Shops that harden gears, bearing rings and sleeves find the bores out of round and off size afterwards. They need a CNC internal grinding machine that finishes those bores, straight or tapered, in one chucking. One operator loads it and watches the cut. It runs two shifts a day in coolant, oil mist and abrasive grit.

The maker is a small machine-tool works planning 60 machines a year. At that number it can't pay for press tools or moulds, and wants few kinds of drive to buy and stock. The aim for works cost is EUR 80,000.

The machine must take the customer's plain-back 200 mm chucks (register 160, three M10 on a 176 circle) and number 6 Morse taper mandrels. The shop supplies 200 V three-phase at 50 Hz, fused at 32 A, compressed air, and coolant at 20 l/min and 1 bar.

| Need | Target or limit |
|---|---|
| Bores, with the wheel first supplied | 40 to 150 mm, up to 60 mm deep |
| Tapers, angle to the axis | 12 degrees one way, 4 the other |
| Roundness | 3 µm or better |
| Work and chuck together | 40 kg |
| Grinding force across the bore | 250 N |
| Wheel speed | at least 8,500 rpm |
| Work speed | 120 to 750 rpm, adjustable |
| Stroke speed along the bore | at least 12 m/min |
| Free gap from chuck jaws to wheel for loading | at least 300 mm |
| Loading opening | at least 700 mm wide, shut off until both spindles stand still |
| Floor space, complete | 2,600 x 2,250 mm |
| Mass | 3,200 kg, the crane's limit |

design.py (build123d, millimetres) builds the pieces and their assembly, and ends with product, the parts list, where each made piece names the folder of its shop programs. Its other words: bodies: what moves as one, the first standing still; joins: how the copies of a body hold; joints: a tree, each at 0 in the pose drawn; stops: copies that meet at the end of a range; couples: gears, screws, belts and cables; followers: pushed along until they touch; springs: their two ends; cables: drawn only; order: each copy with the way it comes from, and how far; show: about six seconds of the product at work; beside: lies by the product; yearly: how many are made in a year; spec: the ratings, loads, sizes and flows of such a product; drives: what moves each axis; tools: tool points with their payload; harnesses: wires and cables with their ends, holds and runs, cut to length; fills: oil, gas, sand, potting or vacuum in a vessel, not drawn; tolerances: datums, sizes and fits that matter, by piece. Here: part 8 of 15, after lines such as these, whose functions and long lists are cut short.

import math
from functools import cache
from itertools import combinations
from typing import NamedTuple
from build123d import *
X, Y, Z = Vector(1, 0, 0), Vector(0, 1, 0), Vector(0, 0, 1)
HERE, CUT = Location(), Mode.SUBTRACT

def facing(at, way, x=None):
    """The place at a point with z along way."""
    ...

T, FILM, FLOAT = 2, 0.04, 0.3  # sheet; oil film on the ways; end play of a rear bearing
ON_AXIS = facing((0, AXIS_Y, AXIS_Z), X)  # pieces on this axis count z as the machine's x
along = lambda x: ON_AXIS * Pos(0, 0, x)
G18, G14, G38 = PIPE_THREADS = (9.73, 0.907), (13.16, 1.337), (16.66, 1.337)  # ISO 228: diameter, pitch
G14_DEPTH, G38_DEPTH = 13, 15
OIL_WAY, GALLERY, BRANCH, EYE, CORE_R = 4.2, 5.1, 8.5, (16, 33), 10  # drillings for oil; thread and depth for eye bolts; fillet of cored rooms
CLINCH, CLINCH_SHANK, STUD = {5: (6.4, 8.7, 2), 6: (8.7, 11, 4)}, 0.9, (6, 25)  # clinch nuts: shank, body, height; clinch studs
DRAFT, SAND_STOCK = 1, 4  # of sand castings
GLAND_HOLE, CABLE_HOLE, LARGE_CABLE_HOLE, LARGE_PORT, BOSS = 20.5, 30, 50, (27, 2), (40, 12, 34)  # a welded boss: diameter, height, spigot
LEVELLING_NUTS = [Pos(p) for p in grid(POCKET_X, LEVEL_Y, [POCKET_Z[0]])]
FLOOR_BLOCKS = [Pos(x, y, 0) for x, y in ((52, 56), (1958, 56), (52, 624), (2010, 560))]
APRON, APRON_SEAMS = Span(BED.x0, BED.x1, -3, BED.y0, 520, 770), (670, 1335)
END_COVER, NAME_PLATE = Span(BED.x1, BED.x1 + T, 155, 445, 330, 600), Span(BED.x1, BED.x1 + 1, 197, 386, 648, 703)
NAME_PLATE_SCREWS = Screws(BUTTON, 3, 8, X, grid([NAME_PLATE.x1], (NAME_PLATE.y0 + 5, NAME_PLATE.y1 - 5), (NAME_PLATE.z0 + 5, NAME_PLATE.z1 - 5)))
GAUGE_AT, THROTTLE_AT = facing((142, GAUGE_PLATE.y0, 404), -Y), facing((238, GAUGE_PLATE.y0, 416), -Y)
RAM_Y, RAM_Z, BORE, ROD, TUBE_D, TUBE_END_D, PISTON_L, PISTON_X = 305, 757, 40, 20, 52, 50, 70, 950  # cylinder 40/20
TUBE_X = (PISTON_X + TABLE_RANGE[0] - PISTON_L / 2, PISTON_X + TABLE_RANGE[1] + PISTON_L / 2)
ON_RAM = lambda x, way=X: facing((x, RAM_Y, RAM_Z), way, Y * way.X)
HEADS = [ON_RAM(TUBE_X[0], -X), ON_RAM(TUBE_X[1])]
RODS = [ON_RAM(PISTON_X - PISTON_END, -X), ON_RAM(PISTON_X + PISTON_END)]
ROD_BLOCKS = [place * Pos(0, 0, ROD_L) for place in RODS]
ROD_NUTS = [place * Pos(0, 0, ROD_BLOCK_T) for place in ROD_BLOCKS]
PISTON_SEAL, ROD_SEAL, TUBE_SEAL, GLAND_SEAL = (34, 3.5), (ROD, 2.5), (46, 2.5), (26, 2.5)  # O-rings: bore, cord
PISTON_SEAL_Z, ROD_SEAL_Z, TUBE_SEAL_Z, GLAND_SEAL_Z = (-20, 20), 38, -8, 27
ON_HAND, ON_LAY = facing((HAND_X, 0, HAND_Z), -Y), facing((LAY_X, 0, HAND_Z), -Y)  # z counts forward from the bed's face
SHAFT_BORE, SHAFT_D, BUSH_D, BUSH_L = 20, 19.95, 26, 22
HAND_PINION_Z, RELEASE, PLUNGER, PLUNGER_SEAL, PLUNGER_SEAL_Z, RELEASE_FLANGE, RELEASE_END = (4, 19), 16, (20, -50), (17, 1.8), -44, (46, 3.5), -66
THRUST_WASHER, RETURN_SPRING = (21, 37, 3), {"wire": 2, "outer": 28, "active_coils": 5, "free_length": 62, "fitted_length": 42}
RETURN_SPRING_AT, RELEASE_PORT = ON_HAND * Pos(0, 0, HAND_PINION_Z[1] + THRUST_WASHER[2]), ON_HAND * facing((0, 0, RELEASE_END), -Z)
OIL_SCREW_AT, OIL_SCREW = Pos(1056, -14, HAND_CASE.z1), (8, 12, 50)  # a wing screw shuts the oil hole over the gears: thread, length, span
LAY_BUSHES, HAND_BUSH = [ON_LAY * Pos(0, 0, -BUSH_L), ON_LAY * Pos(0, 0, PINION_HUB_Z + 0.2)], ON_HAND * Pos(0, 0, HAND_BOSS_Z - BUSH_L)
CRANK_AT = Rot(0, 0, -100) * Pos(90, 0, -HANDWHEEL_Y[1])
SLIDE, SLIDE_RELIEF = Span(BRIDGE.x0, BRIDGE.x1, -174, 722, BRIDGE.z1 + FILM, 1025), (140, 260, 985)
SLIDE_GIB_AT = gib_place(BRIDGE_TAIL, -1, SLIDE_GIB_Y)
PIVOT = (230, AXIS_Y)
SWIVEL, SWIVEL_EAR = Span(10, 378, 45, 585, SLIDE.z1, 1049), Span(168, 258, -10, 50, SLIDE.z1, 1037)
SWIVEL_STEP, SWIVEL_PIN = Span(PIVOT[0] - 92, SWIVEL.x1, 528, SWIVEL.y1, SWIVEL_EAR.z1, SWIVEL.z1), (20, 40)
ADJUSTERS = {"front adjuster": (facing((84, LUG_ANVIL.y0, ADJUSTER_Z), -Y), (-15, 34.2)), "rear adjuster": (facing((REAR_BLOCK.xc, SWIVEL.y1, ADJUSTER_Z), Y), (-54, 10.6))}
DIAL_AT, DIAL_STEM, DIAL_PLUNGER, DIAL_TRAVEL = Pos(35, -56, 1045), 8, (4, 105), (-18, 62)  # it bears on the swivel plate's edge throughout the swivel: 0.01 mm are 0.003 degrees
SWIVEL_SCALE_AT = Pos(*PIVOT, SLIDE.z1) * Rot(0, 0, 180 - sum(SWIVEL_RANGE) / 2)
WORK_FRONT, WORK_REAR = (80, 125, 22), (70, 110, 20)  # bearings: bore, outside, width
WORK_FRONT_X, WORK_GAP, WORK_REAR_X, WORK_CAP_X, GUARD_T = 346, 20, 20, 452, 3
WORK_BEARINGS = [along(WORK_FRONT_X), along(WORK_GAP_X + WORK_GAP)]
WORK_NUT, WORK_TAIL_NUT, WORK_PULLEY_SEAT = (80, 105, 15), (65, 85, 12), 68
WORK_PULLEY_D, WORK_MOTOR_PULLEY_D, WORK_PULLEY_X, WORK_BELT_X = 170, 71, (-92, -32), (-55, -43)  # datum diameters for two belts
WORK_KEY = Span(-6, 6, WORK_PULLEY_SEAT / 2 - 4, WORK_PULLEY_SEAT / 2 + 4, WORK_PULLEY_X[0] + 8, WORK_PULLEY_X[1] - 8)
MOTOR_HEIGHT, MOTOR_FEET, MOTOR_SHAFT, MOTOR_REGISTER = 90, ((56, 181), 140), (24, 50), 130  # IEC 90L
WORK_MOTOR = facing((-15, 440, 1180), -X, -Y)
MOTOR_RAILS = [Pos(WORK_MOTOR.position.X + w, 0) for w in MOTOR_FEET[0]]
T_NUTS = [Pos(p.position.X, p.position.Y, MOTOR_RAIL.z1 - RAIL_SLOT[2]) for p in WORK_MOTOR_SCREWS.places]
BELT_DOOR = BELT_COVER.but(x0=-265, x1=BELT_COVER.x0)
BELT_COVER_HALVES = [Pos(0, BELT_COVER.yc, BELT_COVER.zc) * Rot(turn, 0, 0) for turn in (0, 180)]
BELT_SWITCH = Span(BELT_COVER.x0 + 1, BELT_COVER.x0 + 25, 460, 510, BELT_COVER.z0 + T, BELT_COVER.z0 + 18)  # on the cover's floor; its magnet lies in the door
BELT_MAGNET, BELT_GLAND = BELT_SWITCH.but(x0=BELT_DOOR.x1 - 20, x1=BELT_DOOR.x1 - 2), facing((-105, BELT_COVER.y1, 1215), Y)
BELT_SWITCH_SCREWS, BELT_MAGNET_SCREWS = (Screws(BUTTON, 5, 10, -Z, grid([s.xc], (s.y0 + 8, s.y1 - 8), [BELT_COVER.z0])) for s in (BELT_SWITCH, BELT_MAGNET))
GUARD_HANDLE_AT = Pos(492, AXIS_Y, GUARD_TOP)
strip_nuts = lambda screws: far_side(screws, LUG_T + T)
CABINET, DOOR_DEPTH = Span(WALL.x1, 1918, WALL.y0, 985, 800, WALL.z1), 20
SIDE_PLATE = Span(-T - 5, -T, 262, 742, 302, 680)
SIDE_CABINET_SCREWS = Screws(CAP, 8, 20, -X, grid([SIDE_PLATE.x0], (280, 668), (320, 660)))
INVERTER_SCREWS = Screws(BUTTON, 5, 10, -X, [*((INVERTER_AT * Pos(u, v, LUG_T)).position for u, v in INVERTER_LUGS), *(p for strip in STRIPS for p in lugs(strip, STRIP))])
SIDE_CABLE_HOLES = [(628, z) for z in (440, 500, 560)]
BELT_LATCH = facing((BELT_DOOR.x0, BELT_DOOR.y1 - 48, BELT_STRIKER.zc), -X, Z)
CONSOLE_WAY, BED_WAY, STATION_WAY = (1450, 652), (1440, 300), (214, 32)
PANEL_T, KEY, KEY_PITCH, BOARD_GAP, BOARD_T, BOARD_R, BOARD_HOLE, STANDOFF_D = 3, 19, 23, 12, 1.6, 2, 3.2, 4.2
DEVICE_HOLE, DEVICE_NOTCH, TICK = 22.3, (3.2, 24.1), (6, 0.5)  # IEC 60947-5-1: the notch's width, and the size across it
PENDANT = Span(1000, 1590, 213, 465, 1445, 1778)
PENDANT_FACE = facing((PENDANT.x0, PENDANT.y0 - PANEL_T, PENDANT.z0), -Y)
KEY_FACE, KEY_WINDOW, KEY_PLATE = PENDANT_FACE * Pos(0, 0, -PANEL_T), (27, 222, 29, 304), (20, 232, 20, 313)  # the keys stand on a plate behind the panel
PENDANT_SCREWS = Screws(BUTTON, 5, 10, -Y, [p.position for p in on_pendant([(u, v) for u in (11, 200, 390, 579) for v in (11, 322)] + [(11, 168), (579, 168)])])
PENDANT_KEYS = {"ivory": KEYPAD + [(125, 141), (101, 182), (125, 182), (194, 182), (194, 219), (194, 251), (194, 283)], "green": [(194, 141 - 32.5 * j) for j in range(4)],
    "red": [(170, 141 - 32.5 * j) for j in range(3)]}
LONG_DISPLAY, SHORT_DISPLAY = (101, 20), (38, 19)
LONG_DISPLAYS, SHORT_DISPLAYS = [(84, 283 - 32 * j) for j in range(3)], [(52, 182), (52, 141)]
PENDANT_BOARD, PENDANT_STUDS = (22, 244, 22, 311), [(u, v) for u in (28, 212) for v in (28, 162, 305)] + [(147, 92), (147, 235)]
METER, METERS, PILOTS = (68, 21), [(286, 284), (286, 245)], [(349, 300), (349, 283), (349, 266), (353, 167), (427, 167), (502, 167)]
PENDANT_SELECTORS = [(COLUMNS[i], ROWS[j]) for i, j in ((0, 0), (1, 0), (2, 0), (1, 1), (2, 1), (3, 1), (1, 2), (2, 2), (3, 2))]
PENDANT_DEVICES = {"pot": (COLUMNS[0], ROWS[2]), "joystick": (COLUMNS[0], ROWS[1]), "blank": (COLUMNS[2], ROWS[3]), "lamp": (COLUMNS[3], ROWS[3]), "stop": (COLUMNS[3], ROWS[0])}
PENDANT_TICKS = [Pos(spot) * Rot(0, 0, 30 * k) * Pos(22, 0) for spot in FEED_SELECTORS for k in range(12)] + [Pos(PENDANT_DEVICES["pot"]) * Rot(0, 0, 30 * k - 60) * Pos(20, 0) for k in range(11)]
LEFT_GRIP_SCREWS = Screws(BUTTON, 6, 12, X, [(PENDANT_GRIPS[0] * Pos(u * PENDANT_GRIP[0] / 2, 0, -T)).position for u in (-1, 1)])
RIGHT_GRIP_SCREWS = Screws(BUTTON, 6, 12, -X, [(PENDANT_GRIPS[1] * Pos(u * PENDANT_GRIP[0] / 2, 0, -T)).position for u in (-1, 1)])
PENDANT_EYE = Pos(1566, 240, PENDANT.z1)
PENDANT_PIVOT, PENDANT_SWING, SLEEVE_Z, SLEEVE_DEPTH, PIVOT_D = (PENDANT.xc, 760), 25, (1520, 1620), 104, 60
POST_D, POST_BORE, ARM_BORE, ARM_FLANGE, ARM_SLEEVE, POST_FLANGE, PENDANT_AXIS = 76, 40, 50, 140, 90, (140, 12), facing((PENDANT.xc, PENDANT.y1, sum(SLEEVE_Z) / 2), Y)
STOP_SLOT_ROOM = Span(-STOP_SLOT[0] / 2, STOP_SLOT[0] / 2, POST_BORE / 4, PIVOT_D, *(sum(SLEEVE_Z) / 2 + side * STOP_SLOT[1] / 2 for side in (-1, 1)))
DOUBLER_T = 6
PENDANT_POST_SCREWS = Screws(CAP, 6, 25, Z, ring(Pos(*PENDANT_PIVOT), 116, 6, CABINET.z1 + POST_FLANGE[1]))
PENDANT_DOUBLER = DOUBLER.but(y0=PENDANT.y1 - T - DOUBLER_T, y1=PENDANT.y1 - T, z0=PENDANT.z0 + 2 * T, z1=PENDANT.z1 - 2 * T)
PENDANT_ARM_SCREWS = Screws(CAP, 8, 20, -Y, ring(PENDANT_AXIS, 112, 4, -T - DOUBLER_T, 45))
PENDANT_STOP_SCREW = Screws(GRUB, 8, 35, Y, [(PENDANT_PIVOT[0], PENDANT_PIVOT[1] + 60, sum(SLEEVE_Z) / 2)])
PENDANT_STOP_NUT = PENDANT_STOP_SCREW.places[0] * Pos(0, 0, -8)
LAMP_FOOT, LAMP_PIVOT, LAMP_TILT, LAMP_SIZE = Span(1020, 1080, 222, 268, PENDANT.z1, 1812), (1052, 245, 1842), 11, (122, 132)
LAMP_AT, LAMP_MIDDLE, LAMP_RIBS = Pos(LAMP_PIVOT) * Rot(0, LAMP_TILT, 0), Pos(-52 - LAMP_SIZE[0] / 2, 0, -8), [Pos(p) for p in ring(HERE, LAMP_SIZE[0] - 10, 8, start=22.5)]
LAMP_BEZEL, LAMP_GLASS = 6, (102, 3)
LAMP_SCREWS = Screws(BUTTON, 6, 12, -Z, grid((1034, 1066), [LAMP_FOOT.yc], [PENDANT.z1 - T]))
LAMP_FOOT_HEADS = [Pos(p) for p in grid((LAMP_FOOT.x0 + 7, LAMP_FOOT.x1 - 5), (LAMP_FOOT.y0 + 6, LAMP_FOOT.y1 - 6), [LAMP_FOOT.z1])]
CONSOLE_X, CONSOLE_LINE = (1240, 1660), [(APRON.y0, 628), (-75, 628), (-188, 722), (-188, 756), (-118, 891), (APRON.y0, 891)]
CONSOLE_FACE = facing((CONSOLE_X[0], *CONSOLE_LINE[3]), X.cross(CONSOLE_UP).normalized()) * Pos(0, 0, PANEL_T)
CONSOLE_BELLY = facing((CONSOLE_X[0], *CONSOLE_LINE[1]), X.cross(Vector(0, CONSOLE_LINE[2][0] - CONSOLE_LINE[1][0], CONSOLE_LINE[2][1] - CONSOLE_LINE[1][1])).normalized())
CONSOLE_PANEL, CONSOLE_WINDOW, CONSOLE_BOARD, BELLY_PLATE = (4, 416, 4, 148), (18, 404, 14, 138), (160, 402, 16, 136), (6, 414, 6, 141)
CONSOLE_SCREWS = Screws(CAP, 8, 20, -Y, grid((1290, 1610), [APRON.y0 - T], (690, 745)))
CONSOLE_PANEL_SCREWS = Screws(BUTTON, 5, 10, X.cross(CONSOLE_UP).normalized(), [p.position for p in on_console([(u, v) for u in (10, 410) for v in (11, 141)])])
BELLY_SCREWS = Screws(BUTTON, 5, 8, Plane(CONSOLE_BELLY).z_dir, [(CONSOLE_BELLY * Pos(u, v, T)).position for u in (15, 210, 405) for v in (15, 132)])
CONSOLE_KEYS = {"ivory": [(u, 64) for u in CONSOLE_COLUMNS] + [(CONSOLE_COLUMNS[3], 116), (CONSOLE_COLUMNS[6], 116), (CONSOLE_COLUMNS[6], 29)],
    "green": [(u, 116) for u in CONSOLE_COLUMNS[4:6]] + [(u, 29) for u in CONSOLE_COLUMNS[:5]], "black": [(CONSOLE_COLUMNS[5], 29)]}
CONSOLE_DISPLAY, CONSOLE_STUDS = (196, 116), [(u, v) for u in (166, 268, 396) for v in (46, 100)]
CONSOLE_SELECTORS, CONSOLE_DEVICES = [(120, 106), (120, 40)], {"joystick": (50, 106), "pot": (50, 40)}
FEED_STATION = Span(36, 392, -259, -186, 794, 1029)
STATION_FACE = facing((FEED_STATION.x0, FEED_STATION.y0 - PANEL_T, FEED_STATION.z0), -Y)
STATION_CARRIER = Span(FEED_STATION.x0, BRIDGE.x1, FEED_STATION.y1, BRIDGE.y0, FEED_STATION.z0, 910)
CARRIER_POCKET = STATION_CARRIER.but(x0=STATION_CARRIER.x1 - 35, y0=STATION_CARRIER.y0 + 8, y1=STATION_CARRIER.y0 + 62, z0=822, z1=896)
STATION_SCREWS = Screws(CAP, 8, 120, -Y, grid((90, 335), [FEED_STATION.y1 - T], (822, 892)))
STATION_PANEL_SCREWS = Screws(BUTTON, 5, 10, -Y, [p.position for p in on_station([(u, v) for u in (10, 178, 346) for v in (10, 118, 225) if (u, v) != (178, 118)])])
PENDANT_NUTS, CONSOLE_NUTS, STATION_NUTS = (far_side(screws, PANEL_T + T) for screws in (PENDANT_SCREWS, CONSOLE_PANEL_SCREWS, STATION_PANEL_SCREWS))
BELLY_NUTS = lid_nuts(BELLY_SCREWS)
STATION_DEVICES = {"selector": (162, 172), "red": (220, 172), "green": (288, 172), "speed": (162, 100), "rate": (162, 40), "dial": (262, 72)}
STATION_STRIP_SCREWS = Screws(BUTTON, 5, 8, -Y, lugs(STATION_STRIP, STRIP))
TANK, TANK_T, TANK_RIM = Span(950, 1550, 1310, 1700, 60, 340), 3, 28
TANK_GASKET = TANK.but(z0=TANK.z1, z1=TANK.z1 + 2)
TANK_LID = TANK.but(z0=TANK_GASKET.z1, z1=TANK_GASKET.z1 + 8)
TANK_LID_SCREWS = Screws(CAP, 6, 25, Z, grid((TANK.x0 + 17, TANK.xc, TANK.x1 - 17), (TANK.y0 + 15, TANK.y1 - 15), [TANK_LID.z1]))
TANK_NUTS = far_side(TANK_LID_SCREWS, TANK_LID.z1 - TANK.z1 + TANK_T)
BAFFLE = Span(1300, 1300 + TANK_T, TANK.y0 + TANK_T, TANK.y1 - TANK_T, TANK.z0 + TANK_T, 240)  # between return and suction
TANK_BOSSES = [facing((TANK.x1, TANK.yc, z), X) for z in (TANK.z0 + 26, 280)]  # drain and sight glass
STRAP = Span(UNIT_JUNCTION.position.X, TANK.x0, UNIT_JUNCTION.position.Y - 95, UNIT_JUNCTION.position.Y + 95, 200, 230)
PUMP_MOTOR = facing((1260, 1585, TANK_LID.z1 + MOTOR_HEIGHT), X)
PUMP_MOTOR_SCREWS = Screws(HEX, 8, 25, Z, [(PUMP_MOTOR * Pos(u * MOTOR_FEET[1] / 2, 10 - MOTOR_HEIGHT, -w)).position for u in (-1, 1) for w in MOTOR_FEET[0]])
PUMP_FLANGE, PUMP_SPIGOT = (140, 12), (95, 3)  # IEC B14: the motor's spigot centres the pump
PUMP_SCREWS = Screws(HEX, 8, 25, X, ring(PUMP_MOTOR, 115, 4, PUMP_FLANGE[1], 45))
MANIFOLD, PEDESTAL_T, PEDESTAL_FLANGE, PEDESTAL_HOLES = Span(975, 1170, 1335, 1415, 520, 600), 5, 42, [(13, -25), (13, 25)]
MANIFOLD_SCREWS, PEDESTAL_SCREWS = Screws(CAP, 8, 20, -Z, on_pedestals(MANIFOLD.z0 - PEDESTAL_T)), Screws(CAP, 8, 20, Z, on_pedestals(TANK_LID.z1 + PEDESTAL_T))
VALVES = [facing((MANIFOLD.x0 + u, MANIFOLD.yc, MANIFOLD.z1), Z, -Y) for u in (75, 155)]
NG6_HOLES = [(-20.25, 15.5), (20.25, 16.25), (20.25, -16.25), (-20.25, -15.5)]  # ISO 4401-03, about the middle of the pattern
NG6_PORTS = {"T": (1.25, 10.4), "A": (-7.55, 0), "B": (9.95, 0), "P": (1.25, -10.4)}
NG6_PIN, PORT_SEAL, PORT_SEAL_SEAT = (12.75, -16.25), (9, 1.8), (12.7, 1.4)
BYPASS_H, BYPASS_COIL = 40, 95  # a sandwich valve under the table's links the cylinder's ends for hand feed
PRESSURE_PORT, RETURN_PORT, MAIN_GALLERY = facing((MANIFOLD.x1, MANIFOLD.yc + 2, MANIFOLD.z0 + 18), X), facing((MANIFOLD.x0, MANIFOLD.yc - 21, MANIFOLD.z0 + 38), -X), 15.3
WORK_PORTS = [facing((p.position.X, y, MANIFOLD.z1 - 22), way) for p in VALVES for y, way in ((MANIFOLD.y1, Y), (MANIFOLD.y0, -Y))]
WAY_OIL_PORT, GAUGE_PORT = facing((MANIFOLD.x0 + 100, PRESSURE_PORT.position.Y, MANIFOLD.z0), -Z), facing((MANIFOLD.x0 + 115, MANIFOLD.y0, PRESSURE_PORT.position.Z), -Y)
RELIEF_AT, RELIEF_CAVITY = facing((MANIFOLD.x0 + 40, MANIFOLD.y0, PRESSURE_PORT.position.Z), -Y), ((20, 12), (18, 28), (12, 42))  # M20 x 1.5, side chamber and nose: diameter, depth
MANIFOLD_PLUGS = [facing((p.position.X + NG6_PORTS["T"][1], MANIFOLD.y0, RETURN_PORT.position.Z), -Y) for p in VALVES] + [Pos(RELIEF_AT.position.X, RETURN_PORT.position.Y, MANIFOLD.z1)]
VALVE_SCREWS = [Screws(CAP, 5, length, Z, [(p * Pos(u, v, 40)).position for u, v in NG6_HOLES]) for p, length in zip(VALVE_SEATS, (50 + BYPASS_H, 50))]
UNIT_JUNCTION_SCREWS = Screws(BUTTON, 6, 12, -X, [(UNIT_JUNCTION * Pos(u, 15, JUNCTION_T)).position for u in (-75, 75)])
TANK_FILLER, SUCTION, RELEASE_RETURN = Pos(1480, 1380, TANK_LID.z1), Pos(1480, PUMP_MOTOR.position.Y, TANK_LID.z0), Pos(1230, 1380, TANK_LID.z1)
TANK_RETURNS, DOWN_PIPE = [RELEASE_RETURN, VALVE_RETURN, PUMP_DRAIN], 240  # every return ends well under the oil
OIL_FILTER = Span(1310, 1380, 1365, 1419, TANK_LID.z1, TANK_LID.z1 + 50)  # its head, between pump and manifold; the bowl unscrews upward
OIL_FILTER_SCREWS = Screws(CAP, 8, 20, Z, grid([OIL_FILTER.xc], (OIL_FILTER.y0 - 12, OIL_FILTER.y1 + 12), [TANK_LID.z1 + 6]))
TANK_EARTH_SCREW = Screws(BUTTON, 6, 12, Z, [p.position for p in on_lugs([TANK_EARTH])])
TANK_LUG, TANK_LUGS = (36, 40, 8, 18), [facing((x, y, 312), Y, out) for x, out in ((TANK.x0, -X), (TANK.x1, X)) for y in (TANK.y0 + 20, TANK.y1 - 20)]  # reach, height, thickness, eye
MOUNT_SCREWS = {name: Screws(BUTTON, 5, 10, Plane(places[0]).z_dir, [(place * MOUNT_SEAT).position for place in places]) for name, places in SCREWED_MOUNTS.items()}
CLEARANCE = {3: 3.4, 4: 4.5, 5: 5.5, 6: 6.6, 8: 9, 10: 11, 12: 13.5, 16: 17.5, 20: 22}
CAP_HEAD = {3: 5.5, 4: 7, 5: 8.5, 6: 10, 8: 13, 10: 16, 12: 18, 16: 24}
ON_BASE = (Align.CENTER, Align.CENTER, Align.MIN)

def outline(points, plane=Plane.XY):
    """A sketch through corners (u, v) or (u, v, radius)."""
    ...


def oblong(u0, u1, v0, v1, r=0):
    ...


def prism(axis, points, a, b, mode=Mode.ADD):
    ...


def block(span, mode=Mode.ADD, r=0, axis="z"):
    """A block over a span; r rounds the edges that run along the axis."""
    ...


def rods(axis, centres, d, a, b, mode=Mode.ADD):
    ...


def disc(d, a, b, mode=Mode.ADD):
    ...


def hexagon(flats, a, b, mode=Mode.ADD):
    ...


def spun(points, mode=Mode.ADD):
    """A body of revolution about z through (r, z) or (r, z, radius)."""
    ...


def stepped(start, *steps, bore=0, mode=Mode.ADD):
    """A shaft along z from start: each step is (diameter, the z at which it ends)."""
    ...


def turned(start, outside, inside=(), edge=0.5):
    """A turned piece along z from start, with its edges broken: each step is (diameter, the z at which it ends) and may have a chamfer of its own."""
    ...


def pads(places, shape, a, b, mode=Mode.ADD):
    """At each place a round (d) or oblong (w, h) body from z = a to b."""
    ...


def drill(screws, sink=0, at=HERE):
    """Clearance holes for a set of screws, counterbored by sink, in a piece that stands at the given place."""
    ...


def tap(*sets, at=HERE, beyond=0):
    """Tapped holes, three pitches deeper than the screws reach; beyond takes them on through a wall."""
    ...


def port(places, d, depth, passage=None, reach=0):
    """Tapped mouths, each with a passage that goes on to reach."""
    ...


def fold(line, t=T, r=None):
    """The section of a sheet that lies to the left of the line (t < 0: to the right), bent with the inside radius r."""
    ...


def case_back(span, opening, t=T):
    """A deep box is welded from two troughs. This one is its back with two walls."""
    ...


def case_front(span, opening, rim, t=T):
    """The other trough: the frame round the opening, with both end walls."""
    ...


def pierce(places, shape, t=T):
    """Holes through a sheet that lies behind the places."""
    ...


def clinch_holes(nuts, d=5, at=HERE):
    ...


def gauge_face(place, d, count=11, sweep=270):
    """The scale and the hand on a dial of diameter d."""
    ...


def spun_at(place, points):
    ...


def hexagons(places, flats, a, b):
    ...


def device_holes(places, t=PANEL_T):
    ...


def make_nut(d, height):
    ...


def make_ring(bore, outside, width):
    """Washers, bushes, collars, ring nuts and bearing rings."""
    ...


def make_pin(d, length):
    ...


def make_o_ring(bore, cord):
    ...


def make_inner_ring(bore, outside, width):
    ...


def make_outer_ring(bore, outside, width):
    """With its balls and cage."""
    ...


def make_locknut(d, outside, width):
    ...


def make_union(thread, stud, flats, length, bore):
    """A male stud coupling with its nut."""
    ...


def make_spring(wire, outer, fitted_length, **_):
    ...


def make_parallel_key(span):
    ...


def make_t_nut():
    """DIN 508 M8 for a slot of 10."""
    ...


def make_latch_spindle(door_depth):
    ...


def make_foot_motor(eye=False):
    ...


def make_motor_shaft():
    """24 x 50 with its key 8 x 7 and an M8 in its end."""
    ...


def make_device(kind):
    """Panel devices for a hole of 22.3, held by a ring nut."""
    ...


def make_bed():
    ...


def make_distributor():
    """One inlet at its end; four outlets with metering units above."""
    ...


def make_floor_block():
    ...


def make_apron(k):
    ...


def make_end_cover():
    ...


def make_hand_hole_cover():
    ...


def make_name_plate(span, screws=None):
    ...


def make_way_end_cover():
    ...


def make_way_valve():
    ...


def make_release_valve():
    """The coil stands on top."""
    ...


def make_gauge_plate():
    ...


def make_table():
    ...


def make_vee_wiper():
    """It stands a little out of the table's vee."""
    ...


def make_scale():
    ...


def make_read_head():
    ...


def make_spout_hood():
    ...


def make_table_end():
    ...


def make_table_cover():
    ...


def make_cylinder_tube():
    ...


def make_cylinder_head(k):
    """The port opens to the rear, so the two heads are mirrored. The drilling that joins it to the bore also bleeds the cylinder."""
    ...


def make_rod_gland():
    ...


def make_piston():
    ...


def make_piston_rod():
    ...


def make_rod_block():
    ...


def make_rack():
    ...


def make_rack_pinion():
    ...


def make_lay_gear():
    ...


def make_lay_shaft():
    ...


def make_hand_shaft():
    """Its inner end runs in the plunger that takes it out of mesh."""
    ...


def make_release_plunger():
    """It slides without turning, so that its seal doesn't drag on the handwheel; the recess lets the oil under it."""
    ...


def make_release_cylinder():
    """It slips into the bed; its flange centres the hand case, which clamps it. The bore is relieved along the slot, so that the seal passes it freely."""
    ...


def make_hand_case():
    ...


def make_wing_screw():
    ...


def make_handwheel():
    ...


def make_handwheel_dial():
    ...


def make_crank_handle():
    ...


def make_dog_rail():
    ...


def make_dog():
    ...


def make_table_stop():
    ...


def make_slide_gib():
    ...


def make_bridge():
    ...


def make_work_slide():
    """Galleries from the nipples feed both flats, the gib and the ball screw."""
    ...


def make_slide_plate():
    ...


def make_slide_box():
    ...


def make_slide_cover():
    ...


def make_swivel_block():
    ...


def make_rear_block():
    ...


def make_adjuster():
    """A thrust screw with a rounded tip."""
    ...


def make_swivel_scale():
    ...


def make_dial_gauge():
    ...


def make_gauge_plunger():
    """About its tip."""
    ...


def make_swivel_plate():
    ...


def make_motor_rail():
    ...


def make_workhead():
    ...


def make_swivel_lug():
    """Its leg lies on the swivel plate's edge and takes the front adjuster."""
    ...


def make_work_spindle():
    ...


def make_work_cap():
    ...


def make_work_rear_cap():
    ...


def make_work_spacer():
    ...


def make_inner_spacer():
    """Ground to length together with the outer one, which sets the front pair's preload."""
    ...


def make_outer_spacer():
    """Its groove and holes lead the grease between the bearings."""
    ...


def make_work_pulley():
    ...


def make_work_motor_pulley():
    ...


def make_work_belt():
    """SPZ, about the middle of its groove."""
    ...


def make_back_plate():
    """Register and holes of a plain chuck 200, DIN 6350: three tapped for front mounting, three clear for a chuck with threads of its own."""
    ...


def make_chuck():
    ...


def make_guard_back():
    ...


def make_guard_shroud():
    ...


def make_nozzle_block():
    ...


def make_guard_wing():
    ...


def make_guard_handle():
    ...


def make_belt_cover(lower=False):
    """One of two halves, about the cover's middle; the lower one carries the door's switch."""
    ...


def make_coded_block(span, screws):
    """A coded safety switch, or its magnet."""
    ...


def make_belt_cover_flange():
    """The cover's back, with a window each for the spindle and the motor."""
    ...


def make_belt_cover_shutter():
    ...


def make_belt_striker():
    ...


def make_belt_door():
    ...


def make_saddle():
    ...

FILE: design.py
def make_side_plate():
    with BuildPart() as part:
        block(SIDE_PLATE, r=4, axis="x")
        rods("x", SIDE_CABLE_HOLES, LARGE_CABLE_HOLE, SIDE_PLATE.x0, SIDE_PLATE.x1, CUT)
        drill(SIDE_CABINET_SCREWS)
        tap(INVERTER_SCREWS)
    return part.part


# ================================================================ stations
def on_panel(spots):
    return [Pos(u, v) for u, v in spots]


def key_holes(keys, displays, studs):
    """displays: pairs of spots and size."""
    for spots, (w, h) in ((sum(keys.values(), []), (KEY, KEY)), *displays):
        pierce(on_panel(spots), (w + 0.6, h + 0.6), PANEL_T)
    pierce(on_panel(studs), STANDOFF_D, PANEL_T)


def make_pendant_doubler():
    """It stiffens the case's back at the arm's flange."""
    with BuildPart() as part:
        block(PENDANT_DOUBLER, r=4, axis="y")
        pads([PENDANT_AXIS], LARGE_CABLE_HOLE, -T - DOUBLER_T, 0, CUT)
        drill(PENDANT_ARM_SCREWS)
    return part.part


def make_pendant_case():
    with BuildPart() as part:
        case_back(PENDANT, "-y")
        pierce([PENDANT_AXIS], CABLE_HOLE)
        pierce([PENDANT_EYE, Pos(LAMP_FOOT.xc, LAMP_FOOT.yc, LAMP_FOOT.z0)], CLEARANCE[8])
        drill(PENDANT_ARM_SCREWS)
        drill(LAMP_SCREWS)
    return part.part


def make_pendant_frame():
    with BuildPart() as part:
        case_front(PENDANT, "-y", 19)
        drill(LEFT_GRIP_SCREWS)
        drill(RIGHT_GRIP_SCREWS)
        clinch_holes(PENDANT_NUTS)
    return part.part


def make_pendant_panel():
    with BuildPart() as part:
        block((3, PENDANT.x1 - PENDANT.x0 - 3, 3, PENDANT.z1 - PENDANT.z0 - 3, -PANEL_T, 0), r=2)
        block((*KEY_WINDOW, -PANEL_T, 0), CUT, r=3)
        pierce(on_panel(METERS), (METER[0] - 3.8, METER[1] - 3.8), PANEL_T)
        pierce(on_panel(PILOTS), 6.2, PANEL_T)
        device_holes(on_panel([*PENDANT_SELECTORS, *PENDANT_DEVICES.values()]))
        pads(PENDANT_TICKS, TICK, -0.3, 0, CUT)
        drill(PENDANT_SCREWS, at=PENDANT_FACE)
    return part.part


def make_key_plate():
    with BuildPart() as part:
        block((*KEY_PLATE, -PANEL_T, 0), r=3)
        key_holes(PENDANT_KEYS, [(LONG_DISPLAYS, LONG_DISPLAY), (SHORT_DISPLAYS, SHORT_DISPLAY)], PENDANT_STUDS)
    return part.part


def make_board(size, studs):
    with BuildPart() as part:
        block((*size, 0, BOARD_T), r=BOARD_R)
        rods("z", studs, BOARD_HOLE, 0, BOARD_T, CUT)
    return part.part


def make_pendant_post():
    with BuildPart() as part:
        turned(CABINET.z1 + 1, [(POST_D, SLEEVE_Z[0]), (PIVOT_D - 0.06, SLEEVE_Z[1], 2)], [(POST_BORE, SLEEVE_Z[1], 1)])
        rods("y", [(0, STOP_SLOT_ROOM.zc)], 32, -PIVOT_D, 0, CUT)  # the cable's way into the arm
        block(STOP_SLOT_ROOM, CUT, r=4.2, axis="y")
    return part.part


def make_post_flange():
    d, t = POST_FLANGE
    with BuildPart() as part:
        stepped(CABINET.z1, (d, CABINET.z1 + t), bore=POST_D + 0.4)
        drill(PENDANT_POST_SCREWS, at=Pos(*PENDANT_PIVOT))
    return part.part


def pendant_arm_casting(stock=0):
    """Round about two axes that lie in the mould's parting; stock lies on the flange, the sleeve's foot and the stop's boss."""
    (z0, z1), reach = SLEEVE_Z, PENDANT_PIVOT[1] - PENDANT.y1
    boss = PENDANT_STOP_NUT.position.Y - PENDANT.y1
    with BuildPart() as arm:
        spun([(0, -stock), (ARM_FLANGE / 2, -stock), (ARM_FLANGE / 2, 21, 3), (36, 25, 10), (36, reach), (12, reach), (12, boss + stock), (0, boss + stock)])
    with BuildPart() as sleeve:
        spun([(0, z0 - stock), (ARM_SLEEVE / 2, z0 - stock), (ARM_SLEEVE / 2, z1 + 14, 8), (0, z1 + 17)])
    with BuildPart() as part:
        add(arm.part.moved(PENDANT_AXIS))
        add(sleeve.part.moved(Pos(*PENDANT_PIVOT)))
        fillet(part.edges().filter_by(GeomType.BSPLINE), 5)
    return part.part


def make_pendant_arm():
    with BuildPart() as part:
        add(pendant_arm_casting())
        rods("z", [PENDANT_PIVOT], PIVOT_D, SLEEVE_Z[0], SLEEVE_Z[0] + SLEEVE_DEPTH, CUT)
        pads([PENDANT_AXIS], ARM_BORE, 0, PENDANT_PIVOT[1] - PENDANT.y1, CUT)
        tap(PENDANT_ARM_SCREWS, PENDANT_STOP_SCREW)
    return part.part


def make_lamp_foot():
    x, y, z = LAMP_PIVOT
    with BuildPart() as part:
        block(LAMP_FOOT, r=8)
        rods("z", [(x, y)], 44, LAMP_FOOT.z1, LAMP_FOOT.z1 + 3)
        pads(LAMP_FOOT_HEADS, CAP_HEAD[5], 0, 5)
        pads(LAMP_FOOT_HEADS, 4, 2, 5, CUT)
        for side in (-1, 1):
            prism("y", [(x - 18, LAMP_FOOT.z1), (x + 18, LAMP_FOOT.z1), (x + 20, z + 20, 19), (x - 20, z + 20, 19)], y + side * 7, y + side * 16)
        rods("y", [(x, z)], 10, y - 20, y + 20)
        rods("y", [(x, z)], 16, y - 22, y - 16)
        rods("y", [(x, z)], 8, y - 22, y - 17, CUT)
        tap(LAMP_SCREWS)
    return part.part


def make_lamp_head():
    """A ribbed barrel, about its knuckle; the light leaves downward from a reflector."""
    d, half = LAMP_SIZE[0], LAMP_SIZE[1] / 2 - LAMP_BEZEL
    with BuildPart() as part:
        rods("y", [(0, 0)], 34, -7, 7)
        rods("x", [(0, 0)], 13.8, -30, 0)
        rods("x", [(0, 0)], 24, -60, -30)
        pads([LAMP_MIDDLE], d - 8, -half, half)
        pads([LAMP_MIDDLE * rib for rib in LAMP_RIBS], 12, -half, half)
        with Locations(LAMP_MIDDLE * Pos(0, 0, -half)):
            Cone(LAMP_GLASS[0] / 2 - 4, 15, 45, align=ON_BASE, mode=CUT)
        rods("y", [(0, 0)], 10.05, -7, 7, CUT)
    return part.part


@cache
def make_lamp_bezel():
    with BuildPart() as part:
        disc(LAMP_SIZE[0] - 4, 0, LAMP_BEZEL)
        pads(LAMP_RIBS, 15, 0, LAMP_BEZEL)
        disc(LAMP_GLASS[0], 0, LAMP_BEZEL, CUT)
    return part.part


def make_lamp_glass():
    with BuildPart() as part:
        disc(LAMP_GLASS[0], 0, LAMP_GLASS[1])
    return part.part


def make_console_body():
    x0, x1 = CONSOLE_X
    with BuildPart() as part:
        prism("x", fold(CONSOLE_LINE, -T), x0 + T, x1 - T)
        prism("z", oblong(x0 + T, x1 - T, CONSOLE_LINE[2][0] - 10, APRON.y0 - T, T), CONSOLE_LINE[0][1], CONSOLE_LINE[-1][1], Mode.INTERSECT)
        u0, u1, v0, v1 = CONSOLE_WINDOW
        extrude(outline(oblong(u0, u1, v0, v1, 3), Plane(CONSOLE_FACE)), -PANEL_T - T - 1, mode=CUT)
        u0, u1, v0, v1 = BELLY_PLATE
        extrude(outline(oblong(u0 + 18, u1 - 18, v0 + 18, v1 - 18, 8), Plane(CONSOLE_BELLY)), T + 1, both=True, mode=CUT)
        clinch_holes(CONSOLE_NUTS)
        clinch_holes(BELLY_NUTS)
    return part.part


def make_console_back():
    """The back with both sides."""
    (x0, x1), front = CONSOLE_X, CONSOLE_LINE[2][0]
    with BuildPart() as part:
        prism("z", fold([(x0, front), (x0, APRON.y0), (x1, APRON.y0), (x1, front)], -T), CONSOLE_LINE[0][1], CONSOLE_LINE[-1][1])
        prism("x", [CONSOLE_LINE[0], *[(*p, 2 * T) for p in CONSOLE_LINE[1:-1]], CONSOLE_LINE[-1]], x0, x1, Mode.INTERSECT)
        rods("y", [CONSOLE_WAY], CABLE_HOLE, APRON.y0 - T, APRON.y0, CUT)
        drill(CONSOLE_SCREWS)
    return part.part


def make_console_belly():
    with BuildPart() as part:
        block((*BELLY_PLATE, 0, T), r=2)
        drill(BELLY_SCREWS, at=CONSOLE_BELLY)
    return part.part


def make_console_panel():
    with BuildPart() as part:
        block((*CONSOLE_PANEL, -PANEL_T, 0), r=2)
        key_holes(CONSOLE_KEYS, [([CONSOLE_DISPLAY], SHORT_DISPLAY)], CONSOLE_STUDS)
        device_holes(on_panel([*CONSOLE_SELECTORS, *CONSOLE_DEVICES.values()]))
        drill(CONSOLE_PANEL_SCREWS, at=CONSOLE_FACE)
    return part.part


def make_station_case():
    with BuildPart() as part:
        case_back(FEED_STATION, "-y")
        rods("y", [(STATION_CARRIER.xc, STATION_CARRIER.zc)], CABLE_HOLE, FEED_STATION.y1 - T, FEED_STATION.y1, CUT)
        drill(STATION_SCREWS)
        pierce(strip_nuts(STATION_STRIP_SCREWS), CLINCH[5][0])
    return part.part


def make_station_frame():
    with BuildPart() as part:
        case_front(FEED_STATION, "-y", 17)
        clinch_holes(STATION_NUTS)
    return part.part


def make_station_panel():
    s = FEED_STATION
    with BuildPart() as part:
        block((3, s.x1 - s.x0 - 3, 3, s.z1 - s.z0 - 3, -PANEL_T, 0), r=2)
        device_holes(on_panel(STATION_DEVICES.values()))
        drill(STATION_PANEL_SCREWS, at=STATION_FACE)
    return part.part


def station_carrier_casting(stock=0):
    """It is drawn from the sand along y, and has stock on both ends."""
    c = STATION_CARRIER
    plane, depth = Plane.XZ.offset(-c.y1 - SAND_STOCK), c.y1 - c.y0 + 2 * SAND_STOCK
    with BuildPart() as part:
        extrude(outline(oblong(c.x0, c.x1, c.z0, c.z1, 5), plane), depth, taper=DRAFT)
        extrude(outline(oblong(c.x0 + 75, c.x1 - 75, c.z0 + 14, c.z1 - 14, 12), plane), depth, taper=-1.5 * DRAFT, mode=CUT)
        block(c.but(y0=c.y0 - stock, y1=c.y1 + stock), Mode.INTERSECT)
    return part.part


def make_station_carrier():
    with BuildPart() as part:
        add(station_carrier_casting())
        block(CARRIER_POCKET, CUT, r=8, axis="x")
        drill(STATION_SCREWS)
    return part.part


# ================================================================ power unit
def make_tank():
    with BuildPart() as part:
        case_back(TANK, "+z", TANK_T)
    return part.part


def make_tank_frame():
    with BuildPart() as part:
        case_front(TANK, "+z", TANK_RIM, TANK_T)
        pierce(TANK_NUTS, CLINCH[6][0], TANK_T)
        pierce(TANK_BOSSES, BOSS[2], TANK_T)
    return part.part


def make_baffle():
    """Its lower corners let the tank run empty."""
    b, cut = BAFFLE, 30
    with BuildPart() as part:
        prism("x", [(b.y0, b.z1), (b.y0, b.z0 + cut), (b.y0 + cut, b.z0), (b.y1 - cut, b.z0), (b.y1, b.z0 + cut), (b.y1, b.z1)], b.x0, b.x1)
    return part.part


def make_strap():
    with BuildPart() as part:
        block(STRAP)
        tap(UNIT_JUNCTION_SCREWS)
    return part.part


@cache
def make_tank_foot():
    with BuildPart() as part:
        prism("y", fold([(50, 0), (0, 0), (0, TANK.z0), (25, TANK.z0)], -TANK_T), TANK.y0 + 6, TANK.y1 - 6)
        block((-1, 51, TANK.y0 + 95, TANK.y1 - 95, -30, 38), CUT, r=25, axis="x")
    return part.part


@cache
def make_tank_lug():
    reach, height, t, eye = TANK_LUG
    with BuildPart() as part:
        prism("z", [(0, -height / 2), (reach, -height / 2, 18), (reach, height / 2, 18), (0, height / 2)], -t / 2, t / 2)
        rods("z", [(reach / 2, 0)], eye, -t / 2, t / 2, CUT)
    return part.part


def make_tank_gasket():
    g = TANK_GASKET
    with BuildPart() as part:
        block(g.but(x0=g.x0 + 2 * TANK_T, x1=g.x1 - 2 * TANK_T), r=4)
        block((g.x0 + TANK_RIM, g.x1 - TANK_RIM, g.y0 + TANK_RIM, g.y1 - TANK_RIM, g.z0, g.z1), CUT, r=3)
        drill(TANK_LID_SCREWS)
    return part.part

def make_tank_lid():
    t = TANK_LID.z1 - TANK_LID.z0
    with BuildPart() as part:
        block(TANK_LID, r=6)
        pierce([TANK_FILLER, SUCTION * Pos(0, 0, t)], LARGE_PORT[0], t)
        pierce(TANK_RETURNS, G38[0], t)
        drill(TANK_LID_SCREWS)
        tap(PUMP_MOTOR_SCREWS, OIL_FILTER_SCREWS, PEDESTAL_SCREWS, TANK_EARTH_SCREW, MOUNT_SCREWS["Tank lid"])
    return part.part


@cache
def make_pedestal():
    foot, head, half = TANK_LID.z1, MANIFOLD.z0, MANIFOLD.y1 - MANIFOLD.yc
    with BuildPart() as part:
        prism("y", fold([(0, foot), (PEDESTAL_FLANGE, foot), (PEDESTAL_FLANGE, head), (0, head)], PEDESTAL_T), -half, half)
        rods("z", PEDESTAL_HOLES, CLEARANCE[PEDESTAL_SCREWS.d], foot, head, CUT)
    return part.part


@cache
def make_pedestal_rib():
    """Its inner corners clear the bends."""
    t = PEDESTAL_T
    foot, head, web = TANK_LID.z1 + t, MANIFOLD.z0 - t, PEDESTAL_FLANGE - t
    with BuildPart() as part:
        prism("y", [(t, foot), (web - 2 * t, foot), (web, foot + 2 * t), (web, head - 2 * t), (web - 2 * t, head), (t, head)], -t / 2, t / 2)
    return part.part


def make_strainer():
    """A basket on a standpipe; its tail comes up through the lid."""
    with BuildPart() as part:
        stepped(-245, (70, -140), (27, -8), (LARGE_PORT[0], 9), (24, 45))
        hexagon(32, -8, 0)
        spun([(0, -241), (32, -241), (32, -144), (10, -144), (10, 45), (0, 45)], CUT)
        with Locations((0, 0, -235)):
            with PolarLocations(34, 12):
                Box(6, 9, 85, align=ON_BASE, mode=CUT)
    return part.part


def make_breather():
    with BuildPart() as part:
        spun([(0, -10), (LARGE_PORT[0] / 2, -10), (LARGE_PORT[0] / 2, 0), (18, 0), (18, 12), (26, 14), (26, 40, 8), (0, 40)])
    return part.part


def make_sight_glass():
    with BuildPart() as part:
        disc(LARGE_PORT[0], -10, 0)
        hexagon(32, 0, 8)
        disc(21, 5, 8, CUT)
    return part.part


def make_relief_valve():
    (thread, _), (_, chamber), (nose, _) = RELIEF_CAVITY
    with BuildPart() as part:
        stepped(-chamber - 8, (nose - 0.05, -chamber + 4), (15, -10), (thread, 0), (16, 34), (8, 48))
        hexagon(24, 0, 14)
    return part.part


def make_pressure_gauge():
    with BuildPart() as part:
        spun([(0, -12), (G14[0] / 2, -12), (G14[0] / 2, 12), (31.5, 12), (31.5, 40), (28, 40), (28, 37), (0, 37)])
        gauge_face(Pos(0, 0, 37), 56)
        hexagon(17, 0, 12)
    return part.part


def make_pump_motor():
    """With feet and a face flange."""
    with BuildPart() as part:
        add(make_foot_motor(True))
        stepped(-20, (PUMP_FLANGE[0], 0), PUMP_SPIGOT, bore=50)
        tap(PUMP_SCREWS, at=PUMP_MOTOR)
    return part.part


def make_pump():
    """Close-coupled: it hangs on the motor's flange, and its rotor takes the motor's shaft."""
    with BuildPart() as part:
        stepped(0, PUMP_FLANGE, (86, 60), (124, 150), (80, 175))
        rods("y", [(0, 105)], 34, 0, 74)
        stepped(0, (PUMP_SPIGOT[0] + 0.02, 4), (45.1, 120), mode=CUT)
        drill(PUMP_SCREWS, at=PUMP_MOTOR)
    return part.part


def make_pressure_filter():
    f = OIL_FILTER
    with BuildPart() as part:
        block(f, r=6)
        block(f.but(x0=f.xc - 15, x1=f.xc + 15, y0=f.y0 - 22, y1=f.y1 + 22, z1=f.z0 + 6), r=6)
        spun_at(Pos(f.xc, f.yc, f.z1), [(0, 0), (25, 0), (25, 110, 12), (0, 110)])
        hexagons([Pos(f.xc, f.yc, f.z1)], 22, 110, 120)
        drill(OIL_FILTER_SCREWS)
    return part.part


@cache
def make_down_pipe():
    with BuildPart() as part:
        add(make_union(G38, 12, 22, 26, 12))
        stepped(-DOWN_PIPE, (14, -12), bore=12)
    return part.part


def make_bypass_valve():
    """All four ports pass through it."""
    with BuildPart() as part:
        block((-40, 40, -23, 23, 0, BYPASS_H), r=3)
        rods("x", [(0, BYPASS_H / 2)], 34, -BYPASS_COIL, -40)
        rods("z", NG6_HOLES, 5.5, 0, BYPASS_H, CUT)
        rods("z", NG6_PORTS.values(), 7, 0, BYPASS_H, CUT)
        rods("z", NG6_PORTS.values(), PORT_SEAL_SEAT[0], 0, PORT_SEAL_SEAT[1], CUT)
        rods("z", [NG6_PIN], 3, -3, 0)
        rods("z", [NG6_PIN], 4, BYPASS_H - 5, BYPASS_H, CUT)
    return part.part


def make_pump_rotor():
    with BuildPart() as part:
        stepped(4, (45, 120))
        disc(MOTOR_SHAFT[0] - 0.02, 4, 54, CUT)
        block((-4, 4, 0, 15.3, 4, 54), CUT)
    return part.part


def make_manifold():
    m, pressure, tank = MANIFOLD, PRESSURE_PORT.position, RETURN_PORT.position
    reach = {"P": m.z1 - pressure.Z, "T": m.z1 - tank.Z + 1, "A": 24, "B": 24}
    with BuildPart() as part:
        block(m)
        for name, spot in NG6_PORTS.items():
            port([p * Pos(spot) for p in VALVES], 7, reach[name])
        port([p * Pos(NG6_PIN) for p in VALVES], 4.2, 5)
        port([PRESSURE_PORT], G38[0], G38_DEPTH, MAIN_GALLERY, m.x1 - RELIEF_AT.position.X + 8)
        port([RETURN_PORT], G38[0], G38_DEPTH, MAIN_GALLERY, MANIFOLD_PLUGS[1].position.X - m.x0 + 7)
        for ports, name in ((WORK_PORTS[::2], "A"), (WORK_PORTS[1::2], "B")):
            port(ports, G38[0], G38_DEPTH, BRANCH, m.y1 - m.yc - abs(NG6_PORTS[name][0]) + 4)
        port([WAY_OIL_PORT], G38[0], G38_DEPTH)
        port([GAUGE_PORT], G14[0], 14, GALLERY, pressure.Y - m.y0)
        port(MANIFOLD_PLUGS[:2], G18[0], 9, BRANCH, m.y1 - m.yc - NG6_PORTS["T"][0] + 7)
        port(MANIFOLD_PLUGS[2:], G18[0], 9, BRANCH, m.z1 - pressure.Z)
        for d, depth in RELIEF_CAVITY:
            port([RELIEF_AT], d, depth)
        tap(MANIFOLD_SCREWS, *VALVE_SCREWS)
    return part.part


@cache
def make_valve():
    """NG6 with two solenoids."""
    with BuildPart() as part:
        block((-36, 36, -23, 23, 0, 48), r=3)
        rods("x", [(0, 24)], 44, -100, 100)
        pads([Pos(u, 0) for u in (-68, 68)], (30, 30), 40, 76)
        rods("z", NG6_HOLES, 5.5, 0, 48, CUT)
        rods("z", NG6_HOLES, 9.5, 40, 50, CUT)
        rods("z", NG6_PORTS.values(), 7, 0, 12, CUT)
        rods("z", NG6_PORTS.values(), PORT_SEAL_SEAT[0], 0, PORT_SEAL_SEAT[1], CUT)
        rods("z", [NG6_PIN], 3, -3, 0)
    return part.part


# ================================================================ assembly
if __name__ == "__main__":
    assembly = Compound(children=[
        # ---- bed
        HERE * make_bed(),  # Bed-1
        *[place * make_floor_block() for place in FLOOR_BLOCKS],  # Floor block
        *[place * make_nut(20, 10) for place in LEVELLING_NUTS],  # Levelling nut
        HERE * make_apron(0),  # Left apron-1
        HERE * make_apron(1),  # Middle apron-1
        HERE * make_apron(2),  # Right apron-1
        HERE * make_end_cover(),  # End cover-1
        HERE * make_hand_hole_cover(),  # Hand hole cover-1
        HERE * make_name_plate(NAME_PLATE, NAME_PLATE_SCREWS),  # Name plate-1
        HERE * make_way_end_cover(),  # Way end cover-1
        HERE * make_gauge_plate(),  # Gauge plate-1
        GAUGE_AT * make_device("gauge"),  # Way oil gauge-1
        THROTTLE_AT * make_device("throttle"),  # Way oil throttle-1
        HERE * make_way_valve(),  # Way oil valve-1
        HERE * make_release_valve(),  # Release valve-1
        HERE * make_distributor(),  # Way oil distributor-1
        # ---- table, cylinder and hand drive
        ON_RAM(TUBE_X[0]) * make_cylinder_tube(),  # Cylinder tube-1
        HEADS[0] * make_cylinder_head(0),  # Left cylinder head-1
        HEADS[1] * make_cylinder_head(1),  # Right cylinder head-1
        *[place * make_o_ring(*ROD_SEAL) for place in [head * Pos(0, 0, ROD_SEAL_Z) for head in HEADS]],  # Rod seal
        *[place * make_o_ring(*TUBE_SEAL) for place in [head * Pos(0, 0, TUBE_SEAL_Z) for head in HEADS]],  # Tube seal
        *[place * make_rod_gland() for place in HEADS],  # Rod gland
        *[head * Pos(0, 0, GLAND_SEAL_Z) * make_o_ring(*GLAND_SEAL) for head in HEADS],  # Gland seal
        HERE * make_table_stop(),  # Table stop-1
        HERE * make_hand_case(),  # Hand case-1
        OIL_SCREW_AT * make_wing_screw(),  # Oil hole screw-1
        *[place * make_ring(SHAFT_BORE, BUSH_D, BUSH_L) for place in [*LAY_BUSHES, HAND_BUSH]],  # Hand drive bush
        HERE * make_table(),  # Table-1
        HERE * make_table_end(),  # Table end-1
        HERE * make_table_cover(),  # Table cover-1
        HERE * make_spout_hood(),  # Spout hood-1
        HERE * make_vee_wiper(),  # Vee wiper-1
        HERE * make_scale(),  # Table scale-1
        HERE * make_read_head(),  # Table read head-1
        ON_RAM(PISTON_X) * make_piston(),  # Piston-1
        *[place * make_o_ring(*PISTON_SEAL) for place in [ON_RAM(PISTON_X + z) for z in PISTON_SEAL_Z]],  # Piston seal
        *[place * make_piston_rod() for place in RODS],  # Piston rod
        *[place * make_rod_block() for place in ROD_BLOCKS],  # Rod block
        *[place * make_nut(16, 14.8) for place in ROD_NUTS],  # Rod nut
        HERE * make_rack(),  # Rack-1
        HERE * make_dog_rail(),  # Dog rail-1
        HERE * make_dog(),  # Table dog-1
        ON_LAY * make_lay_shaft(),  # Lay shaft-1
        ON_LAY * make_rack_pinion(),  # Rack pinion-1
        ON_LAY * make_lay_gear(),  # Lay gear-1
        ON_HAND * make_hand_shaft(),  # Hand shaft-1
        ON_HAND * make_release_cylinder(),  # Release cylinder-1
        ON_HAND * make_release_plunger(),  # Release plunger-1
        ON_HAND * Pos(0, 0, PLUNGER_SEAL_Z) * make_o_ring(*PLUNGER_SEAL),  # Plunger seal-1
        ON_HAND * Pos(0, 0, HAND_PINION_Z[1]) * make_ring(*THRUST_WASHER),  # Thrust washer-1
        RETURN_SPRING_AT * make_spring(**RETURN_SPRING),  # Return spring-1
        ON_HAND * make_handwheel(),  # Handwheel-1
        ON_HAND * make_handwheel_dial(),  # Handwheel dial-1
        ON_HAND * CRANK_AT * make_crank_handle(),  # Crank handle-1
        # ---- bridge and work slide
        HERE * make_bridge(),  # Bridge-1
        HERE * make_slide_plate(),  # Slide bearing plate-1
        HERE * make_slide_box(),  # Slide worm box-1
        HERE * make_work_slide(),  # Work slide-1
        SLIDE_GIB_AT * make_slide_gib(),  # Slide gib-1
        HERE * make_slide_cover(),  # Slide cover-1
        Pos(*PIVOT, SLIDE.z1 - 22) * make_pin(*SWIVEL_PIN),  # Swivel pin-1
        HERE * make_swivel_block(),  # Swivel block-1
        DIAL_AT * make_dial_gauge(),  # Dial gauge-1
        facing((DIAL_AT.position.X, SWIVEL.y0, DIAL_AT.position.Z), -Y) * make_gauge_plunger(),  # Gauge plunger-1
        HERE * make_rear_block(),  # Rear block-1
        *[place * make_adjuster() for place, _ in ADJUSTERS.values()],  # Adjuster
        SWIVEL_SCALE_AT * make_swivel_scale(),  # Swivel scale-1
        # ---- workhead
        HERE * make_swivel_plate(),  # Swivel plate-1
        *[place * make_motor_rail() for place in MOTOR_RAILS],  # Motor rail
        *[place * make_t_nut() for place in T_NUTS],  # T-nut
        HERE * make_workhead(),  # Workhead-1
        HERE * make_swivel_lug(),  # Swivel lug-1
        *[place * make_outer_ring(*WORK_FRONT) for place in WORK_BEARINGS],  # Work front outer ring
        along(WORK_REAR_X) * make_outer_ring(*WORK_REAR),  # Work rear outer ring-1
        ON_AXIS * make_work_cap(),  # Work cap-1
        ON_AXIS * make_work_rear_cap(),  # Work rear cap-1
        HERE * make_guard_back(),  # Chuck guard back-1
        HERE * make_guard_shroud(),  # Chuck guard shroud-1
        HERE * make_guard_wing(),  # Chuck guard wing-1
        GUARD_HANDLE_AT * make_guard_handle(),  # Chuck guard handle-1
        HERE * make_nozzle_block(),  # Nozzle block-1
        WORK_MOTOR * make_foot_motor(),  # Work motor-1
        *[Pos(x, 0) * make_work_belt() for x in WORK_BELT_X],  # Work belt
        BELT_COVER_HALVES[0] * make_belt_cover(),  # Belt cover-1
        BELT_COVER_HALVES[1] * make_belt_cover(True),  # Belt cover floor-1
        HERE * make_coded_block(BELT_SWITCH, BELT_SWITCH_SCREWS),  # Belt door switch-1
        HERE * make_coded_block(BELT_MAGNET, BELT_MAGNET_SCREWS),  # Interlock magnet-1
        HERE * make_belt_cover_flange(),  # Belt cover flange-1
        HERE * make_belt_cover_shutter(),  # Belt cover shutter-1
        HERE * make_belt_striker(),  # Belt door striker-1
        HERE * make_belt_door(),  # Belt door-1
        BELT_LATCH * make_latch_spindle(BELT_DOOR.x1 - BELT_DOOR.x0),  # Belt latch spindle-1
        ON_AXIS * make_work_spindle(),  # Work spindle-1
        *[place * make_inner_ring(*WORK_FRONT) for place in WORK_BEARINGS],  # Work front inner ring
        along(WORK_REAR_X) * make_inner_ring(*WORK_REAR),  # Work rear inner ring-1
        along(WORK_FRONT_X - WORK_NUT[2]) * make_locknut(*WORK_NUT),  # Work front locknut-1
        along(WORK_PULLEY_X[0] - WORK_TAIL_NUT[2]) * make_locknut(*WORK_TAIL_NUT),  # Work tail locknut-1
        ON_AXIS * make_work_spacer(),  # Work spacer-1
        ON_AXIS * make_inner_spacer(),  # Inner spacer-1
        ON_AXIS * make_outer_spacer(),  # Outer spacer-1
        ON_AXIS * make_parallel_key(WORK_KEY),  # Work key-1
        ON_AXIS * make_work_pulley(),  # Work pulley-1
        ON_AXIS * make_back_plate(),  # Back plate-1
        ON_AXIS * make_chuck(),  # Chuck-1
        WORK_MOTOR * make_motor_shaft(),  # Work motor shaft-1
        WORK_MOTOR * make_work_motor_pulley(),  # Work motor pulley-1
        # ---- wheelhead
        HERE * make_saddle(),  # Saddle-1
